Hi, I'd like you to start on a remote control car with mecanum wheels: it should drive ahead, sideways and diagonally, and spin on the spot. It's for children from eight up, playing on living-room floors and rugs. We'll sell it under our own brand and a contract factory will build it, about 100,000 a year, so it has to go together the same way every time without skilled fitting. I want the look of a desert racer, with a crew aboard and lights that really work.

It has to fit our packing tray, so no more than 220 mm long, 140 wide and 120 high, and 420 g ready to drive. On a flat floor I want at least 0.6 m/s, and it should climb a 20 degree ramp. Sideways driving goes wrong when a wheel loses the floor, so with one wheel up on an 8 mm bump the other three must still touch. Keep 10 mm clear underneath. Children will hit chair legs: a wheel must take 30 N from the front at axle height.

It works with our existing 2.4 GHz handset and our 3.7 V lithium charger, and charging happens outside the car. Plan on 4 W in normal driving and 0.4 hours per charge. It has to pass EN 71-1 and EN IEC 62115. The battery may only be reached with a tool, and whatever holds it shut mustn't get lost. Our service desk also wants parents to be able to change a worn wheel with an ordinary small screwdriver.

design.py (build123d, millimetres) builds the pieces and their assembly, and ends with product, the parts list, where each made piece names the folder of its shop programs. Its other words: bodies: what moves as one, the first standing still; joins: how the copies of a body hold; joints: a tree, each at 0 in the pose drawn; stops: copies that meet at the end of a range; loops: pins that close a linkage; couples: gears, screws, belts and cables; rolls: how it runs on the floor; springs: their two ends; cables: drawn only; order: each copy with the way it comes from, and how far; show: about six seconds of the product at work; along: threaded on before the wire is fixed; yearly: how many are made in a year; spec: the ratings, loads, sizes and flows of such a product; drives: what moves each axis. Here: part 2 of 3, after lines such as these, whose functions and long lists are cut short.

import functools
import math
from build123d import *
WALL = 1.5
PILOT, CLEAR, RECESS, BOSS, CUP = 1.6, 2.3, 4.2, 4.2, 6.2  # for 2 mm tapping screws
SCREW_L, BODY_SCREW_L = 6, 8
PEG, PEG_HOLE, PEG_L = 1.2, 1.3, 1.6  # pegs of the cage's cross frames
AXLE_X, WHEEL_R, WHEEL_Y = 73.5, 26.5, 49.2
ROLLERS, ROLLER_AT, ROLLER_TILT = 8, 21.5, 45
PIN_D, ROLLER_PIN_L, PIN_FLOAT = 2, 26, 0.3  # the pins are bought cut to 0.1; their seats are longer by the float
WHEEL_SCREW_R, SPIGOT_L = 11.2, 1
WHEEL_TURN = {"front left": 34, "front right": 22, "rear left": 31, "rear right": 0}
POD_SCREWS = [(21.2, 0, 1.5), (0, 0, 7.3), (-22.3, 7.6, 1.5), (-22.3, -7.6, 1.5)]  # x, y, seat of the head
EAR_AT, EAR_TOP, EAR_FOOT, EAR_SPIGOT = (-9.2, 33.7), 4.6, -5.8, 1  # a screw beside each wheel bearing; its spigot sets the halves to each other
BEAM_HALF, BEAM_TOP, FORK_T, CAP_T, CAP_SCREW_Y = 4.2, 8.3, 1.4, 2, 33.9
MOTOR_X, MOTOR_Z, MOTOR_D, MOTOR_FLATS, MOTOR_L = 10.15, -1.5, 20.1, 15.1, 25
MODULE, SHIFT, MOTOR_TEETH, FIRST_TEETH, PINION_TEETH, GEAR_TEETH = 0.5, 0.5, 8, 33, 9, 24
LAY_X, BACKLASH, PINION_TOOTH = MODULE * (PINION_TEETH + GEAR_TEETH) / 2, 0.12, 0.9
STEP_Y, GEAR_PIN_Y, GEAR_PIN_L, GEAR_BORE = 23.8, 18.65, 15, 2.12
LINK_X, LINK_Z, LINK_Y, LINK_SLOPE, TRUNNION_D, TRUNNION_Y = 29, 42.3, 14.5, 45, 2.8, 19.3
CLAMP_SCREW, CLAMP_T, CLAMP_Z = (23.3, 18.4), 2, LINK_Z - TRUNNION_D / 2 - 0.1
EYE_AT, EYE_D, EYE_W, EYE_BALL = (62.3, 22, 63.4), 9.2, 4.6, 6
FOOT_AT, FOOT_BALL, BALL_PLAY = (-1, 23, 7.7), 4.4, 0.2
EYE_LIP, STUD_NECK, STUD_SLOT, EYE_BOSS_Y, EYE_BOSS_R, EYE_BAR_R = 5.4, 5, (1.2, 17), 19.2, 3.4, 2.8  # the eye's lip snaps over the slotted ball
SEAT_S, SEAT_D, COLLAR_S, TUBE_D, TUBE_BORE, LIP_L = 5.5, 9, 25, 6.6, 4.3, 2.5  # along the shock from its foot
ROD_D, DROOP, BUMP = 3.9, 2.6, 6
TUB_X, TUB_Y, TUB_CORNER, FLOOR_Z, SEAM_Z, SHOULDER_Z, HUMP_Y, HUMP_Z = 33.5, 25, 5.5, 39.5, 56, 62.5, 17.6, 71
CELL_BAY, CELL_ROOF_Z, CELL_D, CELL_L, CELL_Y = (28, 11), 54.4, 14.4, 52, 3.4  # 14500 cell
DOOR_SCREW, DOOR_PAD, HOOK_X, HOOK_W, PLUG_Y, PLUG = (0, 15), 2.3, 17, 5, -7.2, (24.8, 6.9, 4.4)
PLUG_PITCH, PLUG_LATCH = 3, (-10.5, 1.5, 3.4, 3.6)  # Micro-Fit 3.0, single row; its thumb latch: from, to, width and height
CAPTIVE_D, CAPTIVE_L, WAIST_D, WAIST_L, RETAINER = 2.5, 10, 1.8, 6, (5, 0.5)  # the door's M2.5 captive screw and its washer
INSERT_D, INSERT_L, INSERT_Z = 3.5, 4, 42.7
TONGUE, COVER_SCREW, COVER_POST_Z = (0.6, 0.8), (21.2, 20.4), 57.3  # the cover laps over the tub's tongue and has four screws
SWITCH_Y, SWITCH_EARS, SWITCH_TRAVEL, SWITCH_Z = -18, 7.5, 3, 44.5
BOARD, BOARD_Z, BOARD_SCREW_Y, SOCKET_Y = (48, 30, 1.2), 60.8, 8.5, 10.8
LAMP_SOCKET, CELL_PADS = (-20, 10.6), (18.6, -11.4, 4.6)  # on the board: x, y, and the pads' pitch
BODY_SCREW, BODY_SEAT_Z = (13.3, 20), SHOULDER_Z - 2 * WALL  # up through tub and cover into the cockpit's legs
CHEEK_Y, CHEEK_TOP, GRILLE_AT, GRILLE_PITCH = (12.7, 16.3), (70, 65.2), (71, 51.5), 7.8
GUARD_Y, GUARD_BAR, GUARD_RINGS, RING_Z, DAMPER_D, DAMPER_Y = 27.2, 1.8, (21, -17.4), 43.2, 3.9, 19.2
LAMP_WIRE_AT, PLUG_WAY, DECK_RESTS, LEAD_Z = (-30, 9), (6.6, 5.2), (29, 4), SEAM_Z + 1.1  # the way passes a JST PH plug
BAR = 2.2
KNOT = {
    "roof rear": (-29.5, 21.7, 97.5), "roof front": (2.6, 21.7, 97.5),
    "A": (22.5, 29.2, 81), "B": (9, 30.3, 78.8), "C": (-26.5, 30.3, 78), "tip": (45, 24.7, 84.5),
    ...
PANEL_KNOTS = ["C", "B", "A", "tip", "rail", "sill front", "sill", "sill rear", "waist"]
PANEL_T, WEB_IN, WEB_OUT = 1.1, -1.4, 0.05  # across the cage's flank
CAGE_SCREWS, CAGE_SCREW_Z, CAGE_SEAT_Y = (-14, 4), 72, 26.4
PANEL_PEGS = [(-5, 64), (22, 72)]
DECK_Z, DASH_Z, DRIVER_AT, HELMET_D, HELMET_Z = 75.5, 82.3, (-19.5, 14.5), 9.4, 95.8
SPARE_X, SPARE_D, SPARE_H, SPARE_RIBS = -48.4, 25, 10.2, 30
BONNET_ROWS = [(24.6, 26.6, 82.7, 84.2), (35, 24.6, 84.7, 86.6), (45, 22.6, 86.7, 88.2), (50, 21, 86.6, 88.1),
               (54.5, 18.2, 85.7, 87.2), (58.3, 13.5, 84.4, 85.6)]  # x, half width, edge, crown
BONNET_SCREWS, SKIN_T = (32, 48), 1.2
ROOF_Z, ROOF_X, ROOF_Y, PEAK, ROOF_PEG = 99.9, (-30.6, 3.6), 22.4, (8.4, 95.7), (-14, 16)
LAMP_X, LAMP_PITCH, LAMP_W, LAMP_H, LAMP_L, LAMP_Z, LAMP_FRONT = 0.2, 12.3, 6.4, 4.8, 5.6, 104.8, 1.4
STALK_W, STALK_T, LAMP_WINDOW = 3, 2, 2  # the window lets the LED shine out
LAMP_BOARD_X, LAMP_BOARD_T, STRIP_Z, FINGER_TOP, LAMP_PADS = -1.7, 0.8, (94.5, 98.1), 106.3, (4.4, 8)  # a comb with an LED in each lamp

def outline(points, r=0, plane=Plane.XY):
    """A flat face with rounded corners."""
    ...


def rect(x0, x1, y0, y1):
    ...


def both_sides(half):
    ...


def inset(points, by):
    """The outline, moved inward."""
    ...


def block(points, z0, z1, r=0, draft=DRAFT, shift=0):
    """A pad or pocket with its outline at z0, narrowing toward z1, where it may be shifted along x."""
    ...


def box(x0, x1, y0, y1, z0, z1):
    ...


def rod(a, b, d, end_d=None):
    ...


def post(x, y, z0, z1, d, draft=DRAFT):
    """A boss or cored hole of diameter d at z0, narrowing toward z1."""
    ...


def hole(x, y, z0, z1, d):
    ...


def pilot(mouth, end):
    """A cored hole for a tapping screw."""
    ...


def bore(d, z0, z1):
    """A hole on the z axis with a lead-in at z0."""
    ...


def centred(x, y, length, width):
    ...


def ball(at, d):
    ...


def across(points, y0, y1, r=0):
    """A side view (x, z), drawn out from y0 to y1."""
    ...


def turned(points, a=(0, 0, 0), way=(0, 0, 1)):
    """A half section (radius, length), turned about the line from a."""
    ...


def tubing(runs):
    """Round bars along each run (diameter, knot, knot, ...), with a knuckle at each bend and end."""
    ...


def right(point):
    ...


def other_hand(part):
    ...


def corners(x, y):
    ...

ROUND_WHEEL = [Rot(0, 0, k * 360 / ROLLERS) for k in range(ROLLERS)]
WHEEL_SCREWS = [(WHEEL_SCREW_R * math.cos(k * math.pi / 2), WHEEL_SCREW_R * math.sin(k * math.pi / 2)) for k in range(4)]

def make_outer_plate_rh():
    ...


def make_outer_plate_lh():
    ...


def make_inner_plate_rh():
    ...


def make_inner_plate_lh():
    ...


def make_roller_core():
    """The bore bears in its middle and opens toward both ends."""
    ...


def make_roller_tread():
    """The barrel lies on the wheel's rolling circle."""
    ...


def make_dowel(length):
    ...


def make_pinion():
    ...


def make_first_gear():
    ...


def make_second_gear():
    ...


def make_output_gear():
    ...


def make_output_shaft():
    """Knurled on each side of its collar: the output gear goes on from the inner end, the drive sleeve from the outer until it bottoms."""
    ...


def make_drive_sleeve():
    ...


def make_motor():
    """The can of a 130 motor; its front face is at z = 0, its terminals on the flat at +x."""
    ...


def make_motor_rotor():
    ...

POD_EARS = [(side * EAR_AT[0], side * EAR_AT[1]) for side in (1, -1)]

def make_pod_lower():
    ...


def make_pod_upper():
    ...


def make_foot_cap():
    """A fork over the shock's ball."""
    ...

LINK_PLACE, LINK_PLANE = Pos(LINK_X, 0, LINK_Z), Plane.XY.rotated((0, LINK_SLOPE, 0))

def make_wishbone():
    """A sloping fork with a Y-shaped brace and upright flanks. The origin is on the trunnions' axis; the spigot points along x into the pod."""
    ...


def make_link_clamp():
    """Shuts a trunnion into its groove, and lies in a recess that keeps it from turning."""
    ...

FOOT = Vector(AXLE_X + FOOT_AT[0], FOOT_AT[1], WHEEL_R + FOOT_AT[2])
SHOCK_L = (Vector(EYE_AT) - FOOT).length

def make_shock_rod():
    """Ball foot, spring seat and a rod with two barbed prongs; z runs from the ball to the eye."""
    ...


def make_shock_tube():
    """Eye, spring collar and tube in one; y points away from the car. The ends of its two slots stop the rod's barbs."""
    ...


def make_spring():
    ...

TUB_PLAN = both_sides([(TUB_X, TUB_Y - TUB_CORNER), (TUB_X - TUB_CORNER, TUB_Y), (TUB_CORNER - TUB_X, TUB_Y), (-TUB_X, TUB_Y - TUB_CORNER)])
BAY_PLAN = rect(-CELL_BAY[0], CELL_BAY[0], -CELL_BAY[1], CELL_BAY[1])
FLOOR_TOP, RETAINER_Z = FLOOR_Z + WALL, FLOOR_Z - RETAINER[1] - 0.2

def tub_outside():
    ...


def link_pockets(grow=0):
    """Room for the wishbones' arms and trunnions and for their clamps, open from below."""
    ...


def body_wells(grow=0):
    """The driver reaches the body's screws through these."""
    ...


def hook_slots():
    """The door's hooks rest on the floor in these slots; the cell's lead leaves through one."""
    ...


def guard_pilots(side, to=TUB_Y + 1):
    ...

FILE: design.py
@functools.cache
def make_tub():
    with BuildPart() as tub:
        add(tub_outside())
        fillet(tub.faces().sort_by(Axis.Z)[0].edges(), 0.8)
        add(block(inset(TUB_PLAN, WALL - TONGUE[0]), SEAM_Z, SEAM_Z + TONGUE[1], 2.5 + TONGUE[0], 5))
        add([block(inset(TUB_PLAN, WALL), SEAM_Z + TONGUE[1], FLOOR_TOP, 2.5), *cover_notches()], mode=Mode.SUBTRACT)
        # Cell bay, link pockets and bosses
        add(block(inset(BAY_PLAN, -1.3), FLOOR_Z + 0.5, CELL_ROOF_Z + 1.3, 1.5))
        add([wall & block(inset(TUB_PLAN, 0.5), SEAM_Z, FLOOR_Z, 3.5) for wall in link_pockets(1.2)])
        add([post(x, y, CLAMP_Z + 0.5, CLAMP_Z + 6.6, BOSS) for x, y in corners(*CLAMP_SCREW)])
        add(post(*DOOR_SCREW, FLOOR_Z + 0.5, INSERT_Z + INSERT_L, 2 * INSERT_D + 0.2))
        add([post(x, y, CLAMP_Z + 0.7, COVER_POST_Z, BOSS + 0.2, 0.6) for x, y in corners(*COVER_SCREW)])
        add([block(rect(x - 0.6, x + 0.6, y, math.copysign(TUB_Y - 0.8, y)), CLAMP_Z + 0.8, SEAM_Z - 0.3, draft=0.5) for x, y in corners(*COVER_SCREW)])
        add([block(rect(x - 2, x + 2, j * (TUB_Y - 6.6), j * (TUB_Y - 1)), FLOOR_Z + 0.9, RING_Z + 2) for x in GUARD_RINGS for j in (1, -1)])
        add([post(x, y, FLOOR_Z + 1, SHOULDER_Z - WALL, CUP + 0.6, 0.7) for x, y in corners(*BODY_SCREW)])
        add([block(rect(x - 2.1, x + 2.1, y, math.copysign(TUB_Y - 0.8, y)), FLOOR_Z + 0.8, SEAM_Z - 0.3, draft=0.6) for x, y in corners(*BODY_SCREW)])
        add([block(rect(i * SWITCH_EARS, i * BODY_SCREW[0], SWITCH_Y - 1.8, SWITCH_Y + 0.6), FLOOR_Z + 0.7, SWITCH_Z + 1.2) for i in (1, -1)])
        add([post(0, j * BOARD_SCREW_Y, CELL_ROOF_Z + 1, BOARD_Z, BOSS + 0.1) for j in (1, -1)])
        # A rib under the lamps' socket takes the push of their plug
        add(block(centred(LAMP_SOCKET[0], LAMP_SOCKET[1] - 1.8, 6, 1.2), CELL_ROOF_Z + 1, BOARD_Z))
        add([post(i * SWITCH_EARS, SWITCH_Y, FLOOR_Z + 1, SWITCH_Z + 1.5, BOSS) for i in (1, -1)])
        add(block(BAY_PLAN, FLOOR_Z, CELL_ROOF_Z, 0.8), mode=Mode.SUBTRACT)
        add([block(rect(x - 0.6, x + 0.6, CELL_Y - CELL_D / 2 - 0.2, -CELL_BAY[1] - 0.3), CELL_ROOF_Z + 0.5, FLOOR_Z + 5, draft=0.6) for x in (-22, 22)])
        add([*link_pockets(), *hook_slots(), *guard_pilots(1), *guard_pilots(-1)], mode=Mode.SUBTRACT)
        add([pilot((x, y, CLAMP_Z), (x, y, CLAMP_Z + 5.2)) for x, y in corners(*CLAMP_SCREW)], mode=Mode.SUBTRACT)
        add([pilot((x, y, COVER_POST_Z), (x, y, COVER_POST_Z - 9)) for x, y in corners(*COVER_SCREW)], mode=Mode.SUBTRACT)
        # The insert is set from inside, so the door's screw draws it onto its shoulder
        add([hole(*DOOR_SCREW, INSERT_Z, INSERT_Z + INSERT_L, INSERT_D), post(*DOOR_SCREW, FLOOR_Z, INSERT_Z, CAPTIVE_D + 1.3, 9)], mode=Mode.SUBTRACT)
        add([*body_wells(), *(hole(x, y, BODY_SEAT_Z, SHOULDER_Z, CLEAR) for x, y in corners(*BODY_SCREW))], mode=Mode.SUBTRACT)
        add([pilot((0, j * BOARD_SCREW_Y, BOARD_Z), (0, j * BOARD_SCREW_Y, BOARD_Z - 5.4)) for j in (1, -1)], mode=Mode.SUBTRACT)
        add([pilot((i * SWITCH_EARS, SWITCH_Y, SWITCH_Z + 1.5), (i * SWITCH_EARS, SWITCH_Y, FLOOR_Z)) for i in (1, -1)], mode=Mode.SUBTRACT)
        add(box(-3.4, 3.4, SWITCH_Y - 1.9, SWITCH_Y + 1.9, FLOOR_Z, FLOOR_TOP), mode=Mode.SUBTRACT)
    return tub.part


def make_door():
    """It swings down on two hooks. A washer in the pocket around its screw keeps the screw with the door.."""
    edge = -CELL_BAY[1]
    with BuildPart() as door:
        add(block(rect(-CELL_BAY[0] - 1.2, CELL_BAY[0] + 1.2, edge - 0.5, -edge + 1.2), FLOOR_Z, FLOOR_Z - WALL, 2))
        add(block(centred(*DOOR_SCREW, 8.4, 8.4), FLOOR_Z, FLOOR_Z - DOOR_PAD, 3))
        add([block(rect(i * (CELL_BAY[0] - 1.5), i * (CELL_BAY[0] - 0.25), -8, 8), FLOOR_Z, FLOOR_Z + 2.5) for i in (1, -1)])
        for x in (-HOOK_X, HOOK_X):
            add(box(x - HOOK_W / 2 - 0.2, x + HOOK_W / 2 + 0.2, edge - 2, edge + 0.2, FLOOR_Z - WALL, FLOOR_Z), mode=Mode.SUBTRACT)
            with BuildSketch(Plane.YZ.offset(x)):
                Polygon((edge + 0.2, FLOOR_Z), (edge + 1.6, FLOOR_Z), (edge + 1.5, FLOOR_TOP + 1.3), (edge - 1.3, FLOOR_TOP + 1.3),
                        (edge - 1.4, FLOOR_TOP + 0.3), (edge - 0.9, FLOOR_TOP + 0.03), (edge - 0.5, FLOOR_TOP + 0.03), (edge + 0.2, FLOOR_TOP + 0.25), align=None)
            extrude(amount=HOOK_W / 2, both=True)
        add([hole(*DOOR_SCREW, FLOOR_Z, FLOOR_Z - DOOR_PAD, CAPTIVE_D + 0.3), hole(*DOOR_SCREW, FLOOR_Z, RETAINER_Z, RETAINER[0] + 0.2)], mode=Mode.SUBTRACT)
    return door.part


GRILLE_TOP = (EYE_AT[0] + 1.3, EYE_AT[2] - 0.2)
HOOP = [(GRILLE_AT[0], 11.5, GRILLE_AT[1]), (69.8, 14.6, 52.8), (66.6, 14.8, 55.6), (63, 14.8, 57.4)]
GRILLE_RUNS = [(2.6, *reversed(HOOP), *map(right, HOOP)),
               *((2.3, (GRILLE_TOP[0], k * GRILLE_PITCH, GRILLE_TOP[1]), (GRILLE_AT[0], k * GRILLE_PITCH, GRILLE_AT[1])) for k in (-1, 0, 1))]
# Triangular windows leave each cheek a truss
CHEEK_WINDOWS = [[(35, 66.4), (35, 58.6), (42.4, 58.6)], [(39.2, 66.2), (44.8, 60.2), (49.2, 64.7)], [(47.2, 58.6), (56.4, 58.6), (52.3, 63.9)]]


def outrigger_cores(side, to=CHEEK_Y[1] + 5):
    """The windows in one cheek of the front outrigger."""
    return [across(w, side * (CHEEK_Y[0] - 0.5), side * to, 0.8) for w in CHEEK_WINDOWS]


def outrigger():
    """Two cheeks, a grille, and a cross bar that ends in the shocks' slotted balls."""
    x, y, z = EYE_AT
    bar = both_sides([(0, y), (STUD_NECK / 2, y), (STUD_NECK / 2, EYE_BOSS_Y + 0.2), (STUD_NECK / 2 + 0.2, EYE_BOSS_Y), (EYE_BOSS_R, EYE_BOSS_Y - 0.03),
                      (EYE_BOSS_R, EYE_BOSS_Y - 0.6), (EYE_BAR_R, STUD_SLOT[1] - 0.2), (EYE_BAR_R, CHEEK_Y[0] - 0.6), (2, CHEEK_Y[0] - 2)])
    side_view = across([(TUB_X - 2, SEAM_Z - 1), (x + 4, SEAM_Z - 1), (x + 4, CHEEK_TOP[1]), (x, CHEEK_TOP[1]), (TUB_X, CHEEK_TOP[0]), (TUB_X - 2, CHEEK_TOP[0])], -y, y)
    with BuildPart() as frame:
        add(turned(bar, (x, 0, z), (0, 1, 0)))
        add([ball((x, j * y, z), EYE_BALL) for j in (1, -1)])
        add(tubing(GRILLE_RUNS))
        add([block(rect(TUB_X - 1.2, x + EYE_BAR_R + 0.3, j * CHEEK_Y[0], j * CHEEK_Y[1]), SEAM_Z, HUMP_Z, 0.8, 0.6) & side_view for j in (1, -1)])
        add([*outrigger_cores(1), *outrigger_cores(-1)], mode=Mode.SUBTRACT)
        slots = [rect(x - STUD_SLOT[0] / 2 - 0.07, x + STUD_SLOT[0] / 2 + 0.07, j * STUD_SLOT[1], j * (y + EYE_BALL)) for j in (1, -1)]
        add([block(slot, z + k * 4, z) for slot in slots for k in (1, -1)], mode=Mode.SUBTRACT)
        add([block(centred(x - 0.3, k * GRILLE_PITCH, 1.2, 5), z + 3, z + 0.9, 0.5) for k in (-1, 0, 1)], mode=Mode.SUBTRACT)
        # The bar is cored out where it meets the cheeks
        add([block(rect(x - 0.65, x + 0.65, j * (CHEEK_Y[0] - 1), j * (CHEEK_Y[1] - 0.6)), z + 4, z - 1.6, 0.5) for j in (1, -1)], mode=Mode.SUBTRACT)
    return frame.part


def cover_notches():
    """The motor leads leave here."""
    return [block(rect(i * (TUB_X - 3), i * (TUB_X + 0.6), -2.8, 2.8), SEAM_Z, 2 * LEAD_Z - SEAM_Z) for i in (1, -1)]


HUMP_PLAN = rect(0.3 - TUB_X, TUB_X - 0.3, -HUMP_Y, HUMP_Y)


@functools.cache
def make_cover():
    with BuildPart() as cover:
        add(block(TUB_PLAN, SEAM_Z, SHOULDER_Z, 4))
        fillet(cover.faces().sort_by(Axis.Z)[-1].edges(), 0.15)
        add(block(HUMP_PLAN, SEAM_Z + 1, HUMP_Z, 2.5))
        fillet(cover.faces().sort_by(Axis.Z)[-1].edges(), 1.5)
        add([turn * outrigger() for turn in (Rot(), Rot(0, 0, 180))])
        add(block(inset(TUB_PLAN, WALL), SEAM_Z, SHOULDER_Z - WALL, 2.5), mode=Mode.SUBTRACT)
        add(block(inset(HUMP_PLAN, WALL), SEAM_Z + 1, HUMP_Z - WALL, 1), mode=Mode.SUBTRACT)
        # Gussets behind the cheeks, cups for the cover's screws, and collars that place the body's legs
        add([block(rect(i * (TUB_X - 7), i * (TUB_X - 0.9), j * (HUMP_Y - 3.2), j * (HUMP_Y - 0.7)), HUMP_Z - 1, SEAM_Z + 0.2, draft=0.6) for i, j in corners(1, 1)])
        add([post(x, y, SHOULDER_Z - 0.7, COVER_POST_Z, CUP + 0.6) for x, y in corners(*COVER_SCREW)])
        add([post(x, y, SHOULDER_Z - 0.3, SHOULDER_Z + 1.3, CUP + 0.6) for x, y in corners(*BODY_SCREW)])
        for x, y in corners(*COVER_SCREW):
            add([post(x, y, SHOULDER_Z + 0.1, COVER_POST_Z + WALL, RECESS + 0.1), hole(x, y, COVER_POST_Z, SHOULDER_Z, CLEAR)], mode=Mode.SUBTRACT)
        add([Pos(x, y) * bore(BOSS + 0.3, SHOULDER_Z + 1.3, SHOULDER_Z) for x, y in corners(*BODY_SCREW)], mode=Mode.SUBTRACT)
        add(block(inset(TUB_PLAN, WALL - TONGUE[0] - 0.08), SEAM_Z, SEAM_Z + TONGUE[1] + 0.15, 2.58 + TONGUE[0], 5), mode=Mode.SUBTRACT)
        add([*cover_notches(), *(hole(x, y, SHOULDER_Z - WALL, SHOULDER_Z, CLEAR) for x, y in corners(*BODY_SCREW))], mode=Mode.SUBTRACT)
        # The lamps' plug goes down through this window into its socket
        add(block(centred(*LAMP_SOCKET, PLUG_WAY[0] + 1, PLUG_WAY[1] + 1), HUMP_Z - WALL - 0.1, HUMP_Z + 0.1, 1), mode=Mode.SUBTRACT)
    return cover.part


G = GUARD_Y
GUARD_RUNS = [(GUARD_BAR, *run) for run in (
    [(-1.5, G, 55.3), (14, G, 55.3), (25, G, 55.5), (30, 25.9, 56), (37.6, 20.6, 56.8), (44.4, DAMPER_Y, 57), (48.8, DAMPER_Y, 57)],
    [(24.6, 25.4, 63.8), (31, 23.8, 63.9), (38.4, 20.4, 64), (43.1, DAMPER_Y, 64), (47.4, DAMPER_Y, 64), (51.8, DAMPER_Y, 64)],
    [(25, G, 55.5), (24.8, 26.2, 59.5), (24.6, 25.4, 63.8)],
    [(25, G, 55.5), (14, G, 41.3), (-6.5, G, 41.3), (-15.5, G, 56.6)],
    [(14, G, 41.3), (14, G, 55.3), (14, G - 0.6, 59)],
    [(30, 25.9, 56), (30, 26, 48.6), (28.2, 26.8, 46), (23.6, G, 44.4)],
    [(-6.5, G, 41.3), (-23.5, G, 51), (-30.5, 25.6, 54.4), (-36, 21.6, 58)],
    [(-5, G, 56.4), (-15.5, G, 56.6), (-21.5, G, 57.6), (-30, 25.9, 58), (-36, 21.6, 58), (-42.2, DAMPER_Y, 59), (-46.3, DAMPER_Y, 59), (-50.6, DAMPER_Y, 59)],
    [(-15.5, G, 56.6), (-23.5, G, 51), (-21.5, G, 57.6), (-19, 26.4, 64)],
    [(-21.5, G, 57.6), (-27, 26, 64)],
    [(-19, 26.4, 64), (-27, 26, 64), (-35.5, 21.8, 64.4), (-41.6, DAMPER_Y, 64.6), (-45.7, DAMPER_Y, 64.6), (-50, DAMPER_Y, 64.6)],
    [(-23.5, G, 51), (-25.6, G, 49), (-25.2, G, 45.4), (-22.8, G, 43.5), (-20.3, G, 43.1)])]
DAMPERS = [((41.8, 70.3), (46.4, 47.8)), ((46.1, 70.3), (50.7, 48.2)), ((50.5, 70.3), (52.5, 60.4)), ((37.3, 70), (38.4, 65)),
           ((-49.5, 69.4), (-51.8, 47.8)), ((-45.2, 69.4), (-47.4, 47.5)), ((-41.1, 69.4), (-42.3, 57.6))]  # top and bottom, x and z
SILENCER = ((-5, G, 56.4), (3, G, 43.8))


def damper(top, bottom):
    """An imitation damper: ribbed, with a plain band in the middle and at the foot."""
    a, b = Vector(top[0], DAMPER_Y, top[1]), Vector(bottom[0], DAMPER_Y, bottom[1])
    length, r, pitch = (b - a).length, DAMPER_D / 2, 1.5
    ribs = [s for k in range(1, int(length / pitch)) if not (length > 20 and (8.6 < (s := k * pitch) < 11.6 or s > length - 4.4)) and (s := k * pitch) < length - 1.4]
    grooves = [p for s in ribs for p in ((r, s - 0.4), (r - 0.5, s - 0.15), (r - 0.5, s + 0.15), (r, s + 0.4))]
    return turned([(0, 0), (r - 0.4, 0), (r, 0.4), *grooves, (r, length - 1), (r - 0.6, length - 0.9), (r - 0.7, length), (0, length)], a, b - a)


@functools.cache
def make_guard_left():
    a, b = map(Vector, SILENCER)
    with BuildPart() as guard:
        add(tubing(GUARD_RUNS))
        add([damper(*ends) for ends in DAMPERS])
        add(turned([(0, 0), (1.1, 0), (1.1, 4.4), (2.2, 4.9), (2.2, 11.4), (1.2, 11.9), (1.2, 13), (1.6, 13.1), (1.6, 14.8), (0, 14.8)], a, b - a))
        for x in GUARD_RINGS:
            add(turned([(0, -3), (CUP / 2 - 0.1, -3), (CUP / 2, 0), (CUP / 2 - 0.1, 1.2), (0, 1.2)], (x, G, RING_Z), (0, 1, 0)))
            add([rod((x, TUB_Y + 1, RING_Z), (x, G + 2, RING_Z), RECESS + 0.2), rod((x, TUB_Y - 1, RING_Z), (x, G, RING_Z), CLEAR)], mode=Mode.SUBTRACT)
        add(tub_outside(), mode=Mode.SUBTRACT)
    return guard.part


def make_guard_right():
    return other_hand(make_guard_left())


def make_board():
    with BuildPart() as board:
        with BuildSketch():
            RectangleRounded(*BOARD[:2], 1)
            with Locations((0, BOARD_SCREW_Y), (0, -BOARD_SCREW_Y)):
                Circle(1.1, mode=Mode.SUBTRACT)
        extrude(amount=BOARD[2])
    return board.part


def make_cell():
    with BuildPart() as cell:
        Cylinder(CELL_D / 2, CELL_L, rotation=(0, 90, 0))
        fillet(cell.edges().filter_by(GeomType.CIRCLE), 0.8)
    return cell.part


def make_battery_plug():
    """The two-pole plug and socket in the cell's lead, mated."""
    start, end, width, height = PLUG_LATCH
    with BuildPart() as plug:
        add([box(-PLUG[0] / 2, 0, 0.3 - PLUG[1] / 2, PLUG[1] / 2 - 0.3, 0.3, PLUG[2] - 0.3), box(-4.5, PLUG[0] / 2, -PLUG[1] / 2, PLUG[1] / 2, 0, PLUG[2])])
        add(box(start, end, -width / 2, width / 2, PLUG[2] / 2, PLUG[2] + height))
    return plug.part


def make_switch():
    """A slide switch with two ears, knob down; the ears' underside is at z = 0."""
    with BuildPart() as switch:
        with BuildSketch():
            SlotOverall(2 * SWITCH_EARS + 4.5, 5.6)
            with Locations((SWITCH_EARS, 0), (-SWITCH_EARS, 0)):
                Circle(CLEAR / 2, mode=Mode.SUBTRACT)
        extrude(amount=0.5)
        add([box(-5.2, 5.2, -2.8, 2.8, 0, 5), *(box(x - 0.4, x + 0.4, -0.8, 0.8, 5, 7.5) for x in (-3, 0, 3))])
        add([box(-3, 3, -1.55, 1.55, 0, 1), box(-4, 4, -2.05, 2.05, 1, 3.1)], mode=Mode.SUBTRACT)
    return switch.part


def make_switch_knob():
    with BuildPart() as knob:
        add([box(-1.5, 1.5, -1.5, 1.5, FLOOR_Z - 1.3 - SWITCH_Z - 1.5, 1.05), box(-2.5, 2.5, -2, 2, 1.05, 3.05)])
    return knob.part


# ---- Body
def flank_y(x):
    """How far the cage's flank stands from the middle."""
    plan = [KNOT[k][:2] for k in ("C", "B", "A", "tip")]
    (x0, y0), (x1, y1) = next((pair for pair in zip(plan, plan[1:]) if x <= pair[1][0]), plan[-2:])
    return y0 + (y1 - y0) * (x - x0) / (x1 - x0)


def flank(inner, outer, margin):
    """A skin in the frame of the side panel, between two distances from the cage's flank."""
    xs = (-30, KNOT["B"][0], KNOT["A"][0], 50)
    skin = Solid.extrude(outline([*((x, flank_y(x) + outer) for x in xs), *((x, flank_y(x) + inner) for x in reversed(xs))]), (0, 0, 100))
    return skin & across(inset([KNOT[k][::2] for k in PANEL_KNOTS], margin), 0, 40, 0.6)


CAGE_RUNS = [(d, *(KNOT[k] for k in run)) for d, run in (
    (BAR, ["roof rear", "roof front"]), (BAR - 0.05, ["roof front", "A"]), (BAR - 0.2, ["roof front", "B"]),
    (BAR - 0.1, ["roof rear", "C"]), (BAR - 0.15, ["roof rear", "stay"]),
    (BAR + 0.1, ["tail", "stay", "hip", "C", "B", "A", "tip", "wing", "nose"]), (BAR + 0.05, ["tip", "rail", "sill front"]),
    (BAR + 0.6, ["sill front", "sill", "sill rear"]), (BAR, ["sill rear", "waist", "C"]),
    (BAR - 0.1, ["rail", "rail bend", "rail strut", "nose foot"]), (BAR - 0.3, ["wing", "rail strut"]), (BAR, ["nose foot", "nose", "nose top"]),
    (BAR - 0.1, ["waist", "hip low", "tail low"]), (BAR - 0.3, ["hip", "hip low"]), (BAR - 0.2, ["stay", "tail low", "tail foot"]))]
CAGE_SOCKETS = ["roof rear", "roof front", "nose top", "nose foot", "tail", "tail foot"]
SOCKET_D = 3.2  # knuckles that take the cross frames' pegs


def socket_face(knot):
    return KNOT[knot][1] - 1.3


@functools.cache
def make_cage_left():
    with BuildPart() as cage:
        add(tubing(CAGE_RUNS))
        add(flank(WEB_IN, WEB_OUT, 0.2))
        for x in CAGE_SCREWS:
            add(rod((x, flank_y(x) - 1, CAGE_SCREW_Z), (x, CAGE_SEAT_Y, CAGE_SCREW_Z), CUP + 0.2))
            add([rod((x, CAGE_SEAT_Y + 1.3, CAGE_SCREW_Z), (x, 32, CAGE_SCREW_Z), RECESS), rod((x, 20, CAGE_SCREW_Z), (x, 32, CAGE_SCREW_Z), CLEAR)],
                mode=Mode.SUBTRACT)
        add([rod((x, 20, z), (x, 32, z), 2.1) for x, z in PANEL_PEGS], mode=Mode.SUBTRACT)
        for knot in CAGE_SOCKETS:
            x, y, z = KNOT[knot]
            face = socket_face(knot)
            add(turned([(0, 0), (SOCKET_D / 2, 0), (SOCKET_D / 2, 1.9), (0.9, 2.75), (0, 2.75)], (x, face, z), (0, 1, 0)))
            add([rod((x, face, z), (x, face + PEG_L + 0.15, z), PEG_HOLE), rod((x, face, z), (x, face - 2, z), SOCKET_D - 0.3)], mode=Mode.SUBTRACT)
    return cage.part


def make_cage_right():
    return other_hand(make_cage_left())


@functools.cache
def make_panel_left():
    with BuildPart() as panel:
        add(flank(WEB_OUT, WEB_OUT + PANEL_T, BAR / 2 + 0.45))
        add([rod((x, flank_y(x) + PANEL_T / 2, z), (x, flank_y(x) + WEB_IN - 0.8, z), 2) for x, z in PANEL_PEGS])
    return panel.part


def make_panel_right():
    return other_hand(make_panel_left())


def cross_bar(knot, d=BAR):
    """A bar between the cage sides, with a peg into each."""
    x, _, z = KNOT[knot]
    y = socket_face(knot)
    end = [(d / 2, y), (PEG / 2, y), (PEG / 2, y + PEG_L - 0.3), (PEG / 2 - 0.25, y + PEG_L), (0, y + PEG_L)]
    return turned([*((r, -s) for r, s in reversed(end)), *end], (x, 0, z), (0, 1, 0))


def ladder(top, foot, rungs):
    return [(1.8, (KNOT[top][0], y, KNOT[top][2]), (KNOT[foot][0], y * spread, KNOT[foot][2])) for y, spread in rungs]


NOSE_RUNS = ladder("nose top", "nose foot", [(-3.6, 1.2), (3.6, 1.2)])
TAIL_RUNS = ladder("tail", "tail foot", [(-8, 0.8), (0, 1), (8, 0.8)])


def make_nose_hoop():
    x, _, z = KNOT["nose foot"]
    with BuildPart() as hoop:
        add([cross_bar("nose top"), cross_bar("nose foot")])
        add([rod(a, b, d) for d, a, b in NOSE_RUNS])
        # Winch drum
        add(turned([(0, -2.8), (1.9, -2.8), (1.9, -1.9), (1.4, -1.7), (1.4, 1.7), (1.9, 1.9), (1.9, 2.8), (0, 2.8)], (x + 0.4, 0, z + 2.2), (0, 1, 0)))
    return hoop.part


def make_tail_hoop():
    with BuildPart() as hoop:
        add([cross_bar("tail"), cross_bar("tail foot")])
        add([rod(a, b, d) for d, a, b in TAIL_RUNS])
    return hoop.part


VEE_TOP, VEE_FOOT, HEADER_END = (6.9, 0, 93.7), (22.6, 9.4, DASH_Z + 1.25), (2.6, 18.6, 97.2)
ROOF_RUNS = [(BAR, HEADER_END, VEE_TOP, right(HEADER_END)), (BAR - 0.2, VEE_FOOT, VEE_TOP, right(VEE_FOOT)),
             *((1.8, side((KNOT["roof rear"][0], ROOF_PEG[1], 97.5)), side((0, ROOF_PEG[1], 97.5)), side((3.2, ROOF_PEG[1], 96.7))) for side in (tuple, right))]
REAR_POST_Y = 13.5


def make_roof_frame():
    """The windscreen's V, the header and the rear hoop, tied under the roof."""
    x, _, z = KNOT["roof rear"]
    with BuildPart() as frame:
        add(cross_bar("roof rear"))
        add(tubing(ROOF_RUNS))
        for side in (1, -1):
            add(cross_bar("roof front") & box(-10, 10, side * (HEADER_END[1] - 0.3), side * 30, 90, 110))
            add(post(x, side * REAR_POST_Y, z, DECK_Z, 2.1, 0.6))
            add(hole(ROOF_PEG[0], side * ROOF_PEG[1], z - 1.2, ROOF_Z - SKIN_T, 4))
            add(hole(ROOF_PEG[0], side * ROOF_PEG[1], z - 2, ROOF_Z, 2.1), mode=Mode.SUBTRACT)
    return frame.part


ROOF_PLAN = both_sides([(ROOF_X[0], 20.1), (ROOF_X[0] + 2.4, 20.1), (ROOF_X[0] + 4, ROOF_Y), (ROOF_X[1] - 4, ROOF_Y),
                        (ROOF_X[1] - 2.4, 20.1), (ROOF_X[1], 20.1), (PEAK[0], 0)])
LAMP_YS = (-LAMP_PITCH, 0, LAMP_PITCH)
LAMP_BOARD_PLANE = Plane((LAMP_BOARD_X, 0, STRIP_Z[0]), x_dir=(0, 1, 0), z_dir=(1, 0, 0))


def finger_ways(z0, z1):
    """Room for the lamp board's three fingers and their LEDs, which go in from below.."""
    back, face, half = LAMP_BOARD_X - 0.15, LAMP_BOARD_X + LAMP_BOARD_T + 0.15, STALK_W / 2 + 0.2
    section = both_sides([(back, half), (face, half), (face, 0.7), (face + 0.9, 0.7)])
    return [block([(u, y + v) for u, v in section], z0, z1, draft=0.5) for y in LAMP_YS]


def make_roof():
    fall = (ROOF_Z - PEAK[1]) / (PEAK[0] - ROOF_X[1])
    under = SKIN_T * math.hypot(1, fall)
    with BuildPart() as roof:
        add(across([(ROOF_X[0], ROOF_Z), (ROOF_X[1], ROOF_Z), PEAK, (PEAK[0], PEAK[1] - under), (ROOF_X[1] - (under - SKIN_T) / fall, ROOF_Z - SKIN_T),
                    (ROOF_X[0], ROOF_Z - SKIN_T)], -ROOF_Y, ROOF_Y))
        add(Solid.extrude(outline(ROOF_PLAN, 0.6), (0, 0, 110)), mode=Mode.INTERSECT)
        add([hole(ROOF_PEG[0], j * ROOF_PEG[1], ROOF_Z - 1, ROOF_Z - SKIN_T - 2.4, 2) for j in (1, -1)])
        add([hole(LAMP_X, j * LAMP_PITCH / 3, ROOF_Z, ROOF_Z - SKIN_T, 1.9) for j in (1, -1)], mode=Mode.SUBTRACT)
        add(finger_ways(ROOF_Z - SKIN_T - 0.1, ROOF_Z + 0.1), mode=Mode.SUBTRACT)
        # The lamp board is glued to this rib
        add(block(rect(LAMP_BOARD_X - 1.2, LAMP_BOARD_X, -9, -3), ROOF_Z - 1, STRIP_Z[0] + 1.2, draft=0.5))
    return roof.part


def make_lamp_bar():
    """Three lamp housings on stalks; the sketches look at the car from the front."""
    face, front = Plane.YZ.offset(LAMP_X), LAMP_FRONT - LAMP_X
    with BuildPart() as lamps:
        with BuildSketch(face):
            with Locations((0, ROOF_Z + 0.5)):
                Rectangle(2 * LAMP_PITCH + STALK_W + 1, 1)
            with Locations([(y, ROOF_Z + 1.6) for y in LAMP_YS]):
                Rectangle(STALK_W + 0.6, 3)
        extrude(amount=STALK_T / 2, both=True)
        for y in LAMP_YS:
            rim = centred(y, LAMP_Z, LAMP_W, LAMP_H)
            add([face * block(rim, 0, front, 0.6), face * block(rim, 0, front - LAMP_L, 0.6)])
            add([face * block(inset(rim, 0.9), front + 0.05, front - 0.3, 0.4, 15), face * hole(y, LAMP_Z, -0.4, front, LAMP_WINDOW)], mode=Mode.SUBTRACT)
        add(finger_ways(ROOF_Z - 0.1, FINGER_TOP), mode=Mode.SUBTRACT)
        add([hole(LAMP_X, j * LAMP_PITCH / 3, ROOF_Z + 0.5, ROOF_Z - 2, 1.8) for j in (1, -1)])
    return lamps.part


def make_lamp_board():
    """A strip under the roof with a finger up the back of each stalk."""
    strip, top = STRIP_Z[1] - STRIP_Z[0], FINGER_TOP - STRIP_Z[0]
    with BuildPart() as board:
        with BuildSketch() as comb:
            Rectangle(2 * LAMP_PITCH + STALK_W, strip, align=(Align.CENTER, Align.MIN))
            with Locations([(y, 0) for y in LAMP_YS]):
                Rectangle(STALK_W, top, align=(Align.CENTER, Align.MIN))
            fillet([v for v in comb.vertices() if abs(v.X) < LAMP_PITCH or abs(v.Y - strip) > 0.01], 0.6)
        extrude(amount=LAMP_BOARD_T)
    return board.part


def bonnet_section(x, half, edge, crown):
    arch = lambda drop: [(x, half * k, edge + (crown - edge) * (1 - abs(k) ** 2.6) - drop) for k in (-1, -0.8, -0.45, 0, 0.45, 0.8, 1)]
    top, under = arch(0), arch(SKIN_T + 0.1)
    steps = [float(k) for k in range(7)]
    return Wire([Edge.make_spline(top, parameters=steps), Edge.make_line(top[-1], under[-1]),
                 Edge.make_spline(under[::-1], parameters=steps), Edge.make_line(under[0], top[0])])


def bonnet_crown(x):
    a, b = next(pair for pair in zip(BONNET_ROWS, BONNET_ROWS[1:]) if x <= pair[1][0])
    return a[3] + (b[3] - a[3]) * (x - a[0]) / (b[0] - a[0])

def make_bonnet():
    with BuildPart() as bonnet:
        add(Solid.make_loft([bonnet_section(*row) for row in BONNET_ROWS]))
        for x in BONNET_SCREWS:
            add(post(x, 0, bonnet_crown(x) - 0.7, DECK_Z + WALL, BOSS + 0.1))
            add(pilot((x, 0, DECK_Z + WALL), (x, 0, bonnet_crown(x) - 1.5)), mode=Mode.SUBTRACT)
    return bonnet.part


def mound(y, rows):
    """A smooth heap through oval sections (z, x, half length, half width)."""
    return Solid.make_loft([Wire(Edge.make_ellipse(a, b, Plane((x, y, z)))) for z, x, a, b in rows])


def dome(x, y, z0, top, d):
    """An upright round form with a domed top."""
    r = d / 2
    side = r + (top - r - z0) * math.tan(math.radians(3))
    edges = [Edge.make_line((0, 0, top), (0, 0, z0)), Edge.make_line((0, 0, z0), (side, 0, z0)), Edge.make_line((side, 0, z0), (r, 0, top - r)),
             Edge.make_three_point_arc((r, 0, top - r), (0.8 * r, 0, top - 0.4 * r), (0, 0, top))]
    return Pos(x, y) * Solid.revolve(Face(Wire(edges)), 360, Axis.Z)


def ridge(a, b, width):
    """A round-topped wall that stands on the cockpit's floor under the line from a to b."""
    a, b = Vector(a), Vector(b)
    way = Vector(b.X - a.X, b.Y - a.Y).normalized()
    side, r, floor = Vector(-way.Y, way.X), width / 2, DECK_Z + 0.7
    arch = lambda p: Wire([Edge.make_three_point_arc(p - side * r, p + Vector(0, 0, 0.95 * r), p + side * r),
                           *Wire.make_polygon([p + side * r, Vector(p.X, p.Y, floor) + side * (r + 0.2),
                                               Vector(p.X, p.Y, floor) - side * (r + 0.2), p - side * r], close=False).edges()])
    return Solid.make_loft([arch(a), arch(b)], ruled=True)


DECK_PLAN = both_sides([(60.5, 8), (54, 14), (45, 21.3), (35, 24.4), (23, 27.2), (9, 28.3), (-26, 28.3), (-38, 24.6), (-53, 18), (-61.5, 11.5)])
DASH_PLAN = both_sides([(24.6, 24.8), (9.6, 25.8), (11, 9), (13, 0)])
ENGINE_PLAN = both_sides([(60, 7.6), (53.6, 13.6), (44.6, 19.6), (27.4, 22)])
CRATE_PLAN = rect(-33, -26.4, 15.6, 22.4)


def cockpit_hollows():
    """What is cored out from below."""
    x, y = DRIVER_AT
    low = DECK_Z - 0.1
    rooms = [block(inset(DASH_PLAN, WALL + 0.4), low, DASH_Z - WALL, draft=6)]
    for j in (1, -1):
        rooms += [dome(x, j * y, low, HELMET_Z - WALL, HELMET_D - 2 * WALL),
                  mound(j * y, [(low, x + 1.6, 6.4, 5.6), (80.5, x + 0.8, 5, 5.3), (84, x + 0.2, 2.4, 3)]),
                  block(inset([(u, j * v) for u, v in CRATE_PLAN], 1.4), low, 84, draft=2)]
    return rooms


def cage_pilots(side, to=CAGE_SEAT_Y + 1):
    return [pilot((x, side * (CAGE_SEAT_Y + 0.1), CAGE_SCREW_Z),
                  (x, side * (CAGE_SEAT_Y - 5.3), CAGE_SCREW_Z)) + rod((x, side * (CAGE_SEAT_Y + 0.1), CAGE_SCREW_Z), (x, side * to, CAGE_SCREW_Z), CLEAR)
            for x in CAGE_SCREWS]


@functools.cache
def make_cockpit():
    x, y = DRIVER_AT
    floor, sunk = DECK_Z + WALL, DECK_Z + 0.6
    with BuildPart() as cockpit:
        add(block(DECK_PLAN, DECK_Z, floor))
        add(block(DASH_PLAN, sunk, DASH_Z, draft=6))
        add(block(rect(15, 21, -6.5, 6.5), DASH_Z - 0.2, DASH_Z + 0.5, 1.5, 20))
        # Wall of the engine bay; its front is the car's black nose
        add(block(ENGINE_PLAN, sunk, 82.4, draft=8) - block(inset(ENGINE_PLAN, 2.4), 83, sunk, draft=2))
        # Two drivers in bucket seats, with visors, collars, belts and ribbed sleeves, each with a crate behind
        for j in (1, -1):
            add(mound(j * y, [(sunk, x + 1.6, 8, 7.4), (81, x + 0.8, 6.6, 7.1), (84.4, x + 0.2, 5.3, 6.5), (86.2, x, 3.6, 3.8)]))
            add(dome(x, j * y, sunk + 0.1, HELMET_Z, HELMET_D))
            add(dome(x + 2.2, j * y, 83, HELMET_Z - 2.4, 6.6))
            add(post(x + 0.3, j * y, 82, 86.9, HELMET_D + 2.2, 3))
            add([block(centred(x + 5.4, j * y + k * 2.2, 3.6, 1.2), sunk + 0.1, 84.4, draft=2) for k in (1, -1)])
            for k in (1, -1):
                shoulder, wrist = Vector(x + 0.5, j * y + k * 5.2, 83), Vector(x + 11.5, j * y + k * 7.4, floor - 0.4)
                add(ridge(shoulder, wrist, 3.8))
                add([ridge(shoulder + (wrist - shoulder) * t, shoulder + (wrist - shoulder) * (t + 0.07), 4.3) for t in (0.25, 0.39, 0.53, 0.67)])
            add([dome(x + 11.8, j * y + k * 7.4, sunk + 0.2, floor + 2.6, 4.3) for k in (1, -1)])
            add([dome(x + 0.4, j * y + k * 5.1, sunk + 0.3, 85.6, 4.3) for k in (1, -1)])
            seat = [(j * y - 7.6, sunk), (j * y - 6.8, 86.5), (j * y - 4.4, 88), (j * y - 3.6, 92.5), (j * y + 3.6, 92.5),
                    (j * y + 4.4, 88), (j * y + 6.8, 86.5), (j * y + 7.6, sunk)]
            add(Solid.extrude(outline(seat, plane=Plane.YZ.offset(x - 8)), (6, 0, 0)) & block(rect(x - 6.6, x - 3.8, -30, 30), sunk - 1, 95, draft=2))
            add(block([(u, j * v) for u, v in CRATE_PLAN], sunk, 85.4, 1, 2))
        # Steering wheel, its column and the tunnel with the gear lever
        add(Solid.extrude(Face(Wire(Edge.make_circle(5.4, Plane((3, y, 80.4), z_dir=(1, 0, 0))))), (3, 0, 0)) + box(3, 6, y - 5.4, y + 5.4, sunk,
                                                                                                                    80.4) & block(rect(3.2, 5.6, y - 5.4, y + 5.4), sunk, 90, draft=2))
        add(ridge((4.6, y, 80), (12.4, y, 80), 3.6))
        add([ridge((-12, 0, floor + 0.2), (14, 0, floor + 1.6), 3.6), dome(-3, 0, sunk + 0.2, 84, 2)])
        # Legs, rests, bosses and holes
        legs = [post(u, v, DASH_Z, SHOULDER_Z, BOSS + 0.45, 0.6) for u, v in corners(*BODY_SCREW)]
        add([room - legs for room in cockpit_hollows()], mode=Mode.SUBTRACT)
        add([leg.split(Plane.XY.offset(DECK_Z + 0.3), Keep.BOTTOM) for leg in legs])
        add([pilot((u, v, SHOULDER_Z), (u, v, SHOULDER_Z + (12 if u > 0 else 7.5))) for u, v in corners(*BODY_SCREW)], mode=Mode.SUBTRACT)
        add([post(u, v, sunk, HUMP_Z + 0.2, 2.6) for u, v in corners(*DECK_RESTS)])
        add([block(rect(u - 2.1, u + 2.1, j * (CAGE_SEAT_Y - 5.2), j * (CAGE_SEAT_Y + 0.06)), DECK_Z + 0.1, CAGE_SCREW_Z - 2.2, draft=0.9)
             for u in CAGE_SCREWS for j in (1, -1)])
        add([*cage_pilots(1), *cage_pilots(-1)], mode=Mode.SUBTRACT)
        add([hole(u, 0, DECK_Z, floor, CLEAR) for u in (*BONNET_SCREWS, SPARE_X)], mode=Mode.SUBTRACT)
        add([block(centred(*LAMP_WIRE_AT, *PLUG_WAY), DECK_Z - 0.1, floor + 0.1, 0.6), *(hole(KNOT["roof rear"][0], j * REAR_POST_Y, DECK_Z, floor, 1.8) for j in (1, -1))], mode=Mode.SUBTRACT)
    return cockpit.part


def make_spare_tyre():
    r = SPARE_D / 2
    with BuildPart() as tyre:
        with BuildSketch(Plane.XZ) as half:
            Polygon((0, 0), (r, 0), (r - 0.4, SPARE_H), (7.4, SPARE_H), (6.4, SPARE_H - 1.6), (2.6, SPARE_H - 1.6),
                    (2.2, SPARE_H - 0.6), (0, SPARE_H - 0.6), align=None)
            fillet([v for v in half.vertices() if abs(v.X - r + 0.4) < 0.01], 2.8)
        revolve()
        add(turned([(BOSS / 2, -1), (r - 1.8, -1), (r - 2.1, SPARE_H - 3), (r - 3.4, SPARE_H - 1.6), (8.2, SPARE_H - 1.6),
                    (7.2, SPARE_H - 3.1), (BOSS / 2 + 0.15, SPARE_H - 3.1)]), mode=Mode.SUBTRACT)
        groove = turned([(0, 0.8), (0.45, 0.8), (0.62, SPARE_H + 1), (0, SPARE_H + 1)], (r, 0, 0), (-0.045, 0, 1))
        add([Rot(0, 0, (k + 0.5) * 360 / SPARE_RIBS) * groove for k in range(SPARE_RIBS)], mode=Mode.SUBTRACT)
        add(pilot((0, 0, 0), (0, 0, 5.2)), mode=Mode.SUBTRACT)
    return tyre.part


def make_screw(length):
    """Pan-head tapping screw, 2 mm."""
    with BuildPart() as screw:
        add(turned([(0, -length), (0.2, -length), (1, 1.6 - length), (1, 0), (1.9, 0), (1.9, 0.96), (1.3, 1.66), (0, 1.66)]))
        add([box(-1, 1, -0.2, 0.2, 0.8, 2), box(-0.2, 0.2, -1, 1, 0.8, 2)], mode=Mode.SUBTRACT)
    return screw.part


def make_door_screw():
    """Pan-head captive screw, threaded only beyond its waist."""
    r, waist = CAPTIVE_D / 2, WAIST_D / 2
    with BuildPart() as screw:
        add(turned([(0, -CAPTIVE_L), (r - 0.3, -CAPTIVE_L), (r, 0.3 - CAPTIVE_L), (r, -WAIST_L), (waist, -WAIST_L), (waist, 0), (2.5, 0), (2.5, 0.95), (1.45, 2.1), (0, 2.1)]))
        add([box(-1.3, 1.3, -0.25, 0.25, 0.9, 3), box(-0.25, 0.25, -1.3, 1.3, 0.9, 3)], mode=Mode.SUBTRACT)
    return screw.part


def make_ring(outside, inside, height):
    with BuildPart() as ring:
        with BuildSketch():
            Circle(outside / 2)
            Circle(inside / 2, mode=Mode.SUBTRACT)
        extrude(amount=height)
    return ring.part


# ---- Where the copies stand
def facing(at, way):
    """A place whose z points that way."""
    return Plane(at, z_dir=way).location


ENDS = {"front": Rot(), "rear": Rot(0, 0, 180)}
PODS = {end: turn * Pos(AXLE_X, 0, WHEEL_R) for end, turn in ENDS.items()}
# Each corner's frame has z along its axle, outward, and x toward its second gear. The rear axle is the front one turned round.
CORNERS = {"front left": ("front", 1), "front right": ("front", -1), "rear right": ("rear", 1), "rear left": ("rear", -1)}
DRIVES = {name: PODS[end] * Rot(0, 0, 90 - 90 * side) * Rot(-90, 0, 0) for name, (end, side) in CORNERS.items()}
HUBS = {name: DRIVES[name] * Rot(0, 0, WHEEL_TURN[name]) for name in CORNERS}
WHEELS = {name: HUBS[name] * Pos(0, 0, WHEEL_Y) for name in CORNERS}
RIGHT_HANDED, LEFT_HANDED = ([name for name, (_, s) in CORNERS.items() if s == side] for side in (1, -1))
ROLLER_PLACES = {name: [WHEELS[name] * turn * Pos(ROLLER_AT, 0, 0) * Rot(-side * ROLLER_TILT, 0, 0) for turn in ROUND_WHEEL]
                 for name, (_, side) in CORNERS.items()}
ALL_ROLLERS = [place for places in ROLLER_PLACES.values() for place in places]
MOTORS = {name: DRIVES[name] * Pos(-MOTOR_X, -MOTOR_Z, 0) for name in CORNERS}


def meshed(teeth, turn, mate_teeth, toward):
    """The turn of a gear that meshes with a mate turned by turn; toward is the angle of the line from the mate to it."""
    return toward + 180 + 180 / teeth + (toward - turn) * mate_teeth / teeth


SECOND_TURN = meshed(PINION_TEETH, 0, GEAR_TEETH, 0)
FIRST_TURN = meshed(PINION_TEETH, SECOND_TURN, GEAR_TEETH, 180)
PINION_TURN = meshed(MOTOR_TEETH, FIRST_TURN, FIRST_TEETH, math.degrees(math.atan2(-MOTOR_Z, -MOTOR_X)))


def shock_place(end, side):
    foot, eye = (Vector(p.X, side * p.Y, p.Z) for p in (FOOT, Vector(EYE_AT)))
    return ENDS[end] * Plane(foot, x_dir=Vector(0, side, 0).cross(eye - foot), z_dir=eye - foot).location


SHOCKS = {name: shock_place(*where) for name, where in CORNERS.items()}
CAPS = {name: PODS[end] * Pos(FOOT_AT[0], side * FOOT_AT[1], FOOT_AT[2]) * Rot(0, 0, 90 - 90 * side) for name, (end, side) in CORNERS.items()}
CLAMPS = {name: ENDS[end] * Pos(CLAMP_SCREW[0], side * CLAMP_SCREW[1], CLAMP_Z) for name, (end, side) in CORNERS.items()}
UP, DOWN = (0, 0, 1), (0, 0, -1)
SCREWS = {
    **{f"{end} pod": [PODS[end] * Pos(*at) for at in (*POD_SCREWS, *((*ear, EAR_SPIGOT + WALL) for ear in POD_EARS))] for end in ENDS},
    **{f"{name} plates": [WHEELS[name] * facing((x, y, -SPIGOT_L - WALL), DOWN) for x, y in WHEEL_SCREWS] for name in CORNERS},
    **{f"{name} hub": [WHEELS[name] * Pos(0, 0, WALL)] for name in CORNERS},
    **{f"{name} cap": [CAPS[name] * Pos(0, CAP_SCREW_Y - FOOT_AT[1], BEAM_TOP + CAP_T - FOOT_AT[2])] for name in CORNERS},
    "clamps": [place * facing((0, 0, -CLAMP_T), DOWN) for place in CLAMPS.values()],
    "switch": [Pos(i * SWITCH_EARS, SWITCH_Y, SWITCH_Z + 2) for i in (1, -1)],
    "board": [Pos(0, j * BOARD_SCREW_Y, BOARD_Z + BOARD[2]) for j in (1, -1)],
    "cover": [Pos(x, y, COVER_POST_Z + WALL) for x, y in corners(*COVER_SCREW)],
    "trim": [facing((x, 0, DECK_Z), DOWN) for x in (*BONNET_SCREWS, SPARE_X)],
    **{f"{word} cage": [facing((x, j * (CAGE_SEAT_Y + 1.3), CAGE_SCREW_Z), (0, j, 0)) for x in CAGE_SCREWS] for word, j in (("left", 1), ("right", -1))},
    **{f"{word} guard": [facing((x, j * (TUB_Y + 1), RING_Z), (0, j, 0)) for x in GUARD_RINGS] for word, j in (("left", 1), ("right", -1))},
}

if __name__ == "__main__":
    wishbone, pod_lower, pod_upper, foot_cap, clamp = make_wishbone(), make_pod_lower(), make_pod_upper(), make_foot_cap(), make_link_clamp()
    motor, rotor, pinion, first_gear, second_gear = make_motor(), make_motor_rotor(), make_pinion(), make_first_gear(), make_second_gear()
    output_gear, shaft, sleeve, gear_pin, roller_pin = make_output_gear(), make_output_shaft(), make_drive_sleeve(), make_dowel(GEAR_PIN_L), make_dowel(ROLLER_PIN_L)
    outer_rh, inner_rh, outer_lh, inner_lh = make_outer_plate_rh(), make_inner_plate_rh(), make_outer_plate_lh(), make_inner_plate_lh()
    core, tread, shock_rod, shock_tube, spring = make_roller_core(), make_roller_tread(), make_shock_rod(), make_shock_tube(), make_spring()
    screw, body_screw = make_screw(SCREW_L), make_screw(BODY_SCREW_L)
    retainer, insert = make_ring(RETAINER[0], WAIST_D + 0.1, RETAINER[1]), make_ring(INSERT_D, CAPTIVE_D, -INSERT_L)
    assembly = Compound(children=[
        Location() * make_tub(),  # Chassis tub-1
        Location() * make_cover(),  # Chassis cover-1
        Location() * make_door(),  # Battery door-1
        facing((*DOOR_SCREW, FLOOR_Z - DOOR_PAD), DOWN) * make_door_screw(),  # Door screw-1
        Location((*DOOR_SCREW, RETAINER_Z)) * retainer,  # Retaining washer-1
        Location((*DOOR_SCREW, INSERT_Z + INSERT_L)) * insert,  # Door insert-1
        Location((0, 0, BOARD_Z)) * make_board(),  # Board-1
        Location((0, CELL_Y, FLOOR_Z + CELL_D / 2)) * make_cell(),  # Cell-1
        Location((0, PLUG_Y, FLOOR_Z)) * make_battery_plug(),  # Battery plug-1
        Location((0, SWITCH_Y, SWITCH_Z + 1.5)) * make_switch(),  # Switch-1
        Location((SWITCH_TRAVEL / 2, SWITCH_Y, SWITCH_Z + 1.5)) * make_switch_knob(),  # Switch knob-1
        Location() * make_guard_left(),  # Left guard-1
        Location() * make_guard_right(),  # Right guard-1
        Location() * make_cockpit(),  # Cockpit-1
        Location() * make_cage_left(),  # Left cage side-1
        Location() * make_cage_right(),  # Right cage side-1
        Location() * make_panel_left(),  # Left side panel-1
        Location() * make_panel_right(),  # Right side panel-1
        Location() * make_roof_frame(),  # Roof frame-1
        Location() * make_nose_hoop(),  # Nose hoop-1
        Location() * make_tail_hoop(),  # Tail hoop-1
        Location() * make_roof(),  # Roof-1
        Location() * make_bonnet(),  # Bonnet-1
        Location() * make_lamp_bar(),  # Lamp bar-1
        LAMP_BOARD_PLANE.location * make_lamp_board(),  # Lamp board-1
        Location((SPARE_X, 0, DECK_Z + WALL)) * make_spare_tyre(),  # Spare tyre-1
        *[place * LINK_PLACE * wishbone for place in ENDS.values()],  # Wishbone
        *[place * clamp for place in CLAMPS.values()],  # Link clamp
        *[place * pod_lower for place in PODS.values()],  # Pod lower
        *[place * pod_upper for place in PODS.values()],  # Pod upper
        *[place * foot_cap for place in CAPS.values()],  # Foot cap
        *[place * Pos(0, 0, MOTOR_L / 2) * motor for place in MOTORS.values()],  # Motor
        *[place * Pos(0, 0, MOTOR_L / 2) * rotor for place in MOTORS.values()],  # Motor rotor
        *[place * Rot(0, 0, PINION_TURN) * pinion for place in MOTORS.values()],  # Pinion
        *[place * Rot(0, 0, FIRST_TURN) * first_gear for place in DRIVES.values()],  # First gear
        *[place * Pos(LAY_X, 0, 0) * Rot(0, 0, SECOND_TURN) * second_gear for place in DRIVES.values()],  # Second gear
        *[place * Pos(LAY_X, 0, GEAR_PIN_Y) * gear_pin for place in DRIVES.values()],  # Gear pin
        *[place * output_gear for place in DRIVES.values()],  # Output gear
        *[place * shaft for place in DRIVES.values()],  # Output shaft
        *[place * sleeve for place in HUBS.values()],  # Drive sleeve
        *[WHEELS[name] * outer_rh for name in RIGHT_HANDED],  # Outer plate RH
        *[WHEELS[name] * Rot(180, 0, 0) * inner_rh for name in RIGHT_HANDED],  # Inner plate RH
        *[WHEELS[name] * outer_lh for name in LEFT_HANDED],  # Outer plate LH
        *[WHEELS[name] * Rot(180, 0, 0) * inner_lh for name in LEFT_HANDED],  # Inner plate LH
        *[place * core for place in ALL_ROLLERS],  # Roller core
        *[place * tread for place in ALL_ROLLERS],  # Roller tread
        *[place * Pos(0, 0, -ROLLER_PIN_L / 2) * roller_pin for place in ALL_ROLLERS],  # Roller pin
        *[place * shock_rod for place in SHOCKS.values()],  # Shock rod
        *[place * shock_tube for place in SHOCKS.values()],  # Shock tube
        *[place * Pos(0, 0, SEAT_S) * spring for place in SHOCKS.values()],  # Spring
        *[place * screw for places in SCREWS.values() for place in places],  # Screw
        *[facing((x, y, BODY_SEAT_Z), DOWN) * body_screw for x, y in corners(*BODY_SCREW)],  # Body screw
    ])


# ---- The product
def made(name, material="ABS", finish="black plastic"):
    return {name: {"folder": name.lower().replace(" ", "_"), "material": material, "finish": finish}}


YELLOW, GREY, WHITE, POM = "#ffb300 plastic", "#5f626b plastic", "#e4e6ea plastic", "acetal (POM)"
MOTOR = "brushed DC motor 130 frame 3.7 V 10700 rpm 3.6 mNm stall, with knurled shaft and 100 nF suppression capacitor"
SWITCH = "slide switch SS12F15 0.5 A"
PIECES = {
    **{k: v for name in ("Chassis tub", "Chassis cover", "Battery door", "Cockpit", "Left cage side", "Right cage side",
                         "Roof frame", "Nose hoop", "Tail hoop", "Lamp bar", "Spare tyre",
                         "Link clamp", "Pod lower", "Pod upper", "Shock rod")
       for k, v in made(name).items()},
    **{k: v for name in ("Left guard", "Right guard") for k, v in made(name, finish=GREY).items()},
    **{k: v for name in ("Left side panel", "Right side panel", "Roof", "Bonnet") for k, v in made(name, finish=WHITE).items()},
    **{k: v for name in ("Outer plate RH", "Inner plate RH", "Outer plate LH", "Inner plate LH") for k, v in made(name, finish=YELLOW).items()},
    **{k: v for name in ("Pinion", "First gear", "Second gear", "Output gear", "Drive sleeve") for k, v in made(name, POM, "white plastic").items()},
    **made("Shock tube", POM),
    **made("Wishbone", "PA6-GF30"),
    **made("Foot cap", "PA6-GF30"),
    **made("Roller core", "PP", "white plastic"),
    **made("Roller tread", "TPE", "#6b6768 plastic"),
    **made("Output shaft", "cold-heading steel C10C", "nickel"),
    **made("Spring", "stainless steel 304", "stainless steel"),
    **made("Board", "FR4", "green"),
    **made("Lamp board", "FR4", "black"),
    "Motor": {"bought": MOTOR, "material": "steel", "finish": "zinc steel", "grams": 16.1},
    "Motor rotor": {"bought": MOTOR, "material": "steel", "finish": "steel", "grams": 0.9},
    "Cell": {"bought": "lithium-ion cell 14500 3.7 V 0.5 Ah, 10 C, with 6 A protection board and plug lead", "finish": "blue plastic", "grams": 19},
    "Battery plug": {"bought": "two-pole plug and socket, 3.0 mm pitch (Micro-Fit), 5 A, on leads", "finish": "black plastic", "grams": 1.4},
    "Switch": {"bought": SWITCH, "finish": "zinc steel", "grams": 1},
    "Switch knob": {"bought": SWITCH, "finish": "black plastic", "grams": 0.2},
    **{name: {"bought": f"plain steel axle {PIN_D} h9 x {length}, length +-0.1, nickel plated", "material": "steel", "finish": "steel"}
       for name, length in (("Gear pin", GEAR_PIN_L), ("Roller pin", ROLLER_PIN_L))},
    "Screw": {"bought": f"TAPPING 2x{SCREW_L}", "finish": "blackened steel"},
    "Body screw": {"bought": f"TAPPING 2x{BODY_SCREW_L}", "finish": "blackened steel"},
    "Door screw": {"bought": f"captive pan head screw M{CAPTIVE_D} x {CAPTIVE_L}, waisted, cross recess", "material": "steel", "finish": "blackened steel",
                   "threads": [{"male": True, "d": CAPTIVE_D, "pitch": 0.45, "from": [0, 0, -WAIST_L], "to": [0, 0, -CAPTIVE_L]}]},
    "Retaining washer": {"bought": f"nylon retaining washer for M{CAPTIVE_D} captive screws", "material": "PA6", "finish": "white plastic", "flexible": True},
    "Door insert": {"bought": f"INSERT M{CAPTIVE_D}x{INSERT_L}"},
}
CORNER_NO = {name: k + 1 for k, name in enumerate(CORNERS)}
END_NO = {"front": 1, "rear": 2}
SCREW_NO = iter(range(1, 200))
SCREW = {job: [f"Screw-{next(SCREW_NO)}" for _ in places] for job, places in SCREWS.items()}


def at(place, point=(0, 0, 0)):
    return [round(v, 3) for v in (place * Pos(*point)).position]


def way(place, vector=UP):
    return [round(v, 4) for v in (place * Pos(*vector)).position - place.position]


def own(name, *pieces):
    """The copies of these pieces that serve one corner."""
    return [f"{piece}-{CORNER_NO[name]}" for piece in pieces]


def plate(name, which):
    hand, names = ("RH", RIGHT_HANDED) if name in RIGHT_HANDED else ("LH", LEFT_HANDED)
    return f"{which} plate {hand}-{names.index(name) + 1}"


def roller_nos(name):
    return range((CORNER_NO[name] - 1) * ROLLERS + 1, CORNER_NO[name] * ROLLERS + 1)


def stroke_at(swing, roll):
    """How far the left shock is pushed in."""
    about = lambda pivot, turn: Pos(pivot) * turn * Pos(-Vector(pivot))
    foot = (about((LINK_X, 0, LINK_Z), Rot(0, -swing, 0)) * about((0, 0, WHEEL_R), Rot(roll, 0, 0)) * Pos(FOOT)).position
    return SHOCK_L - (Vector(EYE_AT) - foot).length


def angle_of(stroke, travel):
    low, high = -20, 20
    for _ in range(30):
        low, high = ((low + high) / 2, high) if travel((low + high) / 2) < stroke else (low, (low + high) / 2)
    return round(low, 2)


SWING = [angle_of(s, lambda a: stroke_at(a, 0)) for s in (-DROOP, BUMP)]
MID_SWING = 2.3  # from here the axle rolls furthest
ROLL = -angle_of(-DROOP, lambda a: stroke_at(MID_SWING, a))
MOTOR_RPM, MOTOR_RATED, MOTOR_STALL, GEAR_EFFICIENCY = 10700, 0.00094, 0.0036, 0.9**3

bodies = {"chassis": ["Chassis tub-1"], "switch knob": ["Switch knob-1"]}
joints = [{"name": "power", "type": "slide", "on": "chassis", "moves": "switch knob", "at": [0, SWITCH_Y, SWITCH_Z + 3], "axis": [1, 0, 0],
           "range": [-SWITCH_TRAVEL, 0], "holds_by": ["Switch knob-1", "Switch-1"]}]
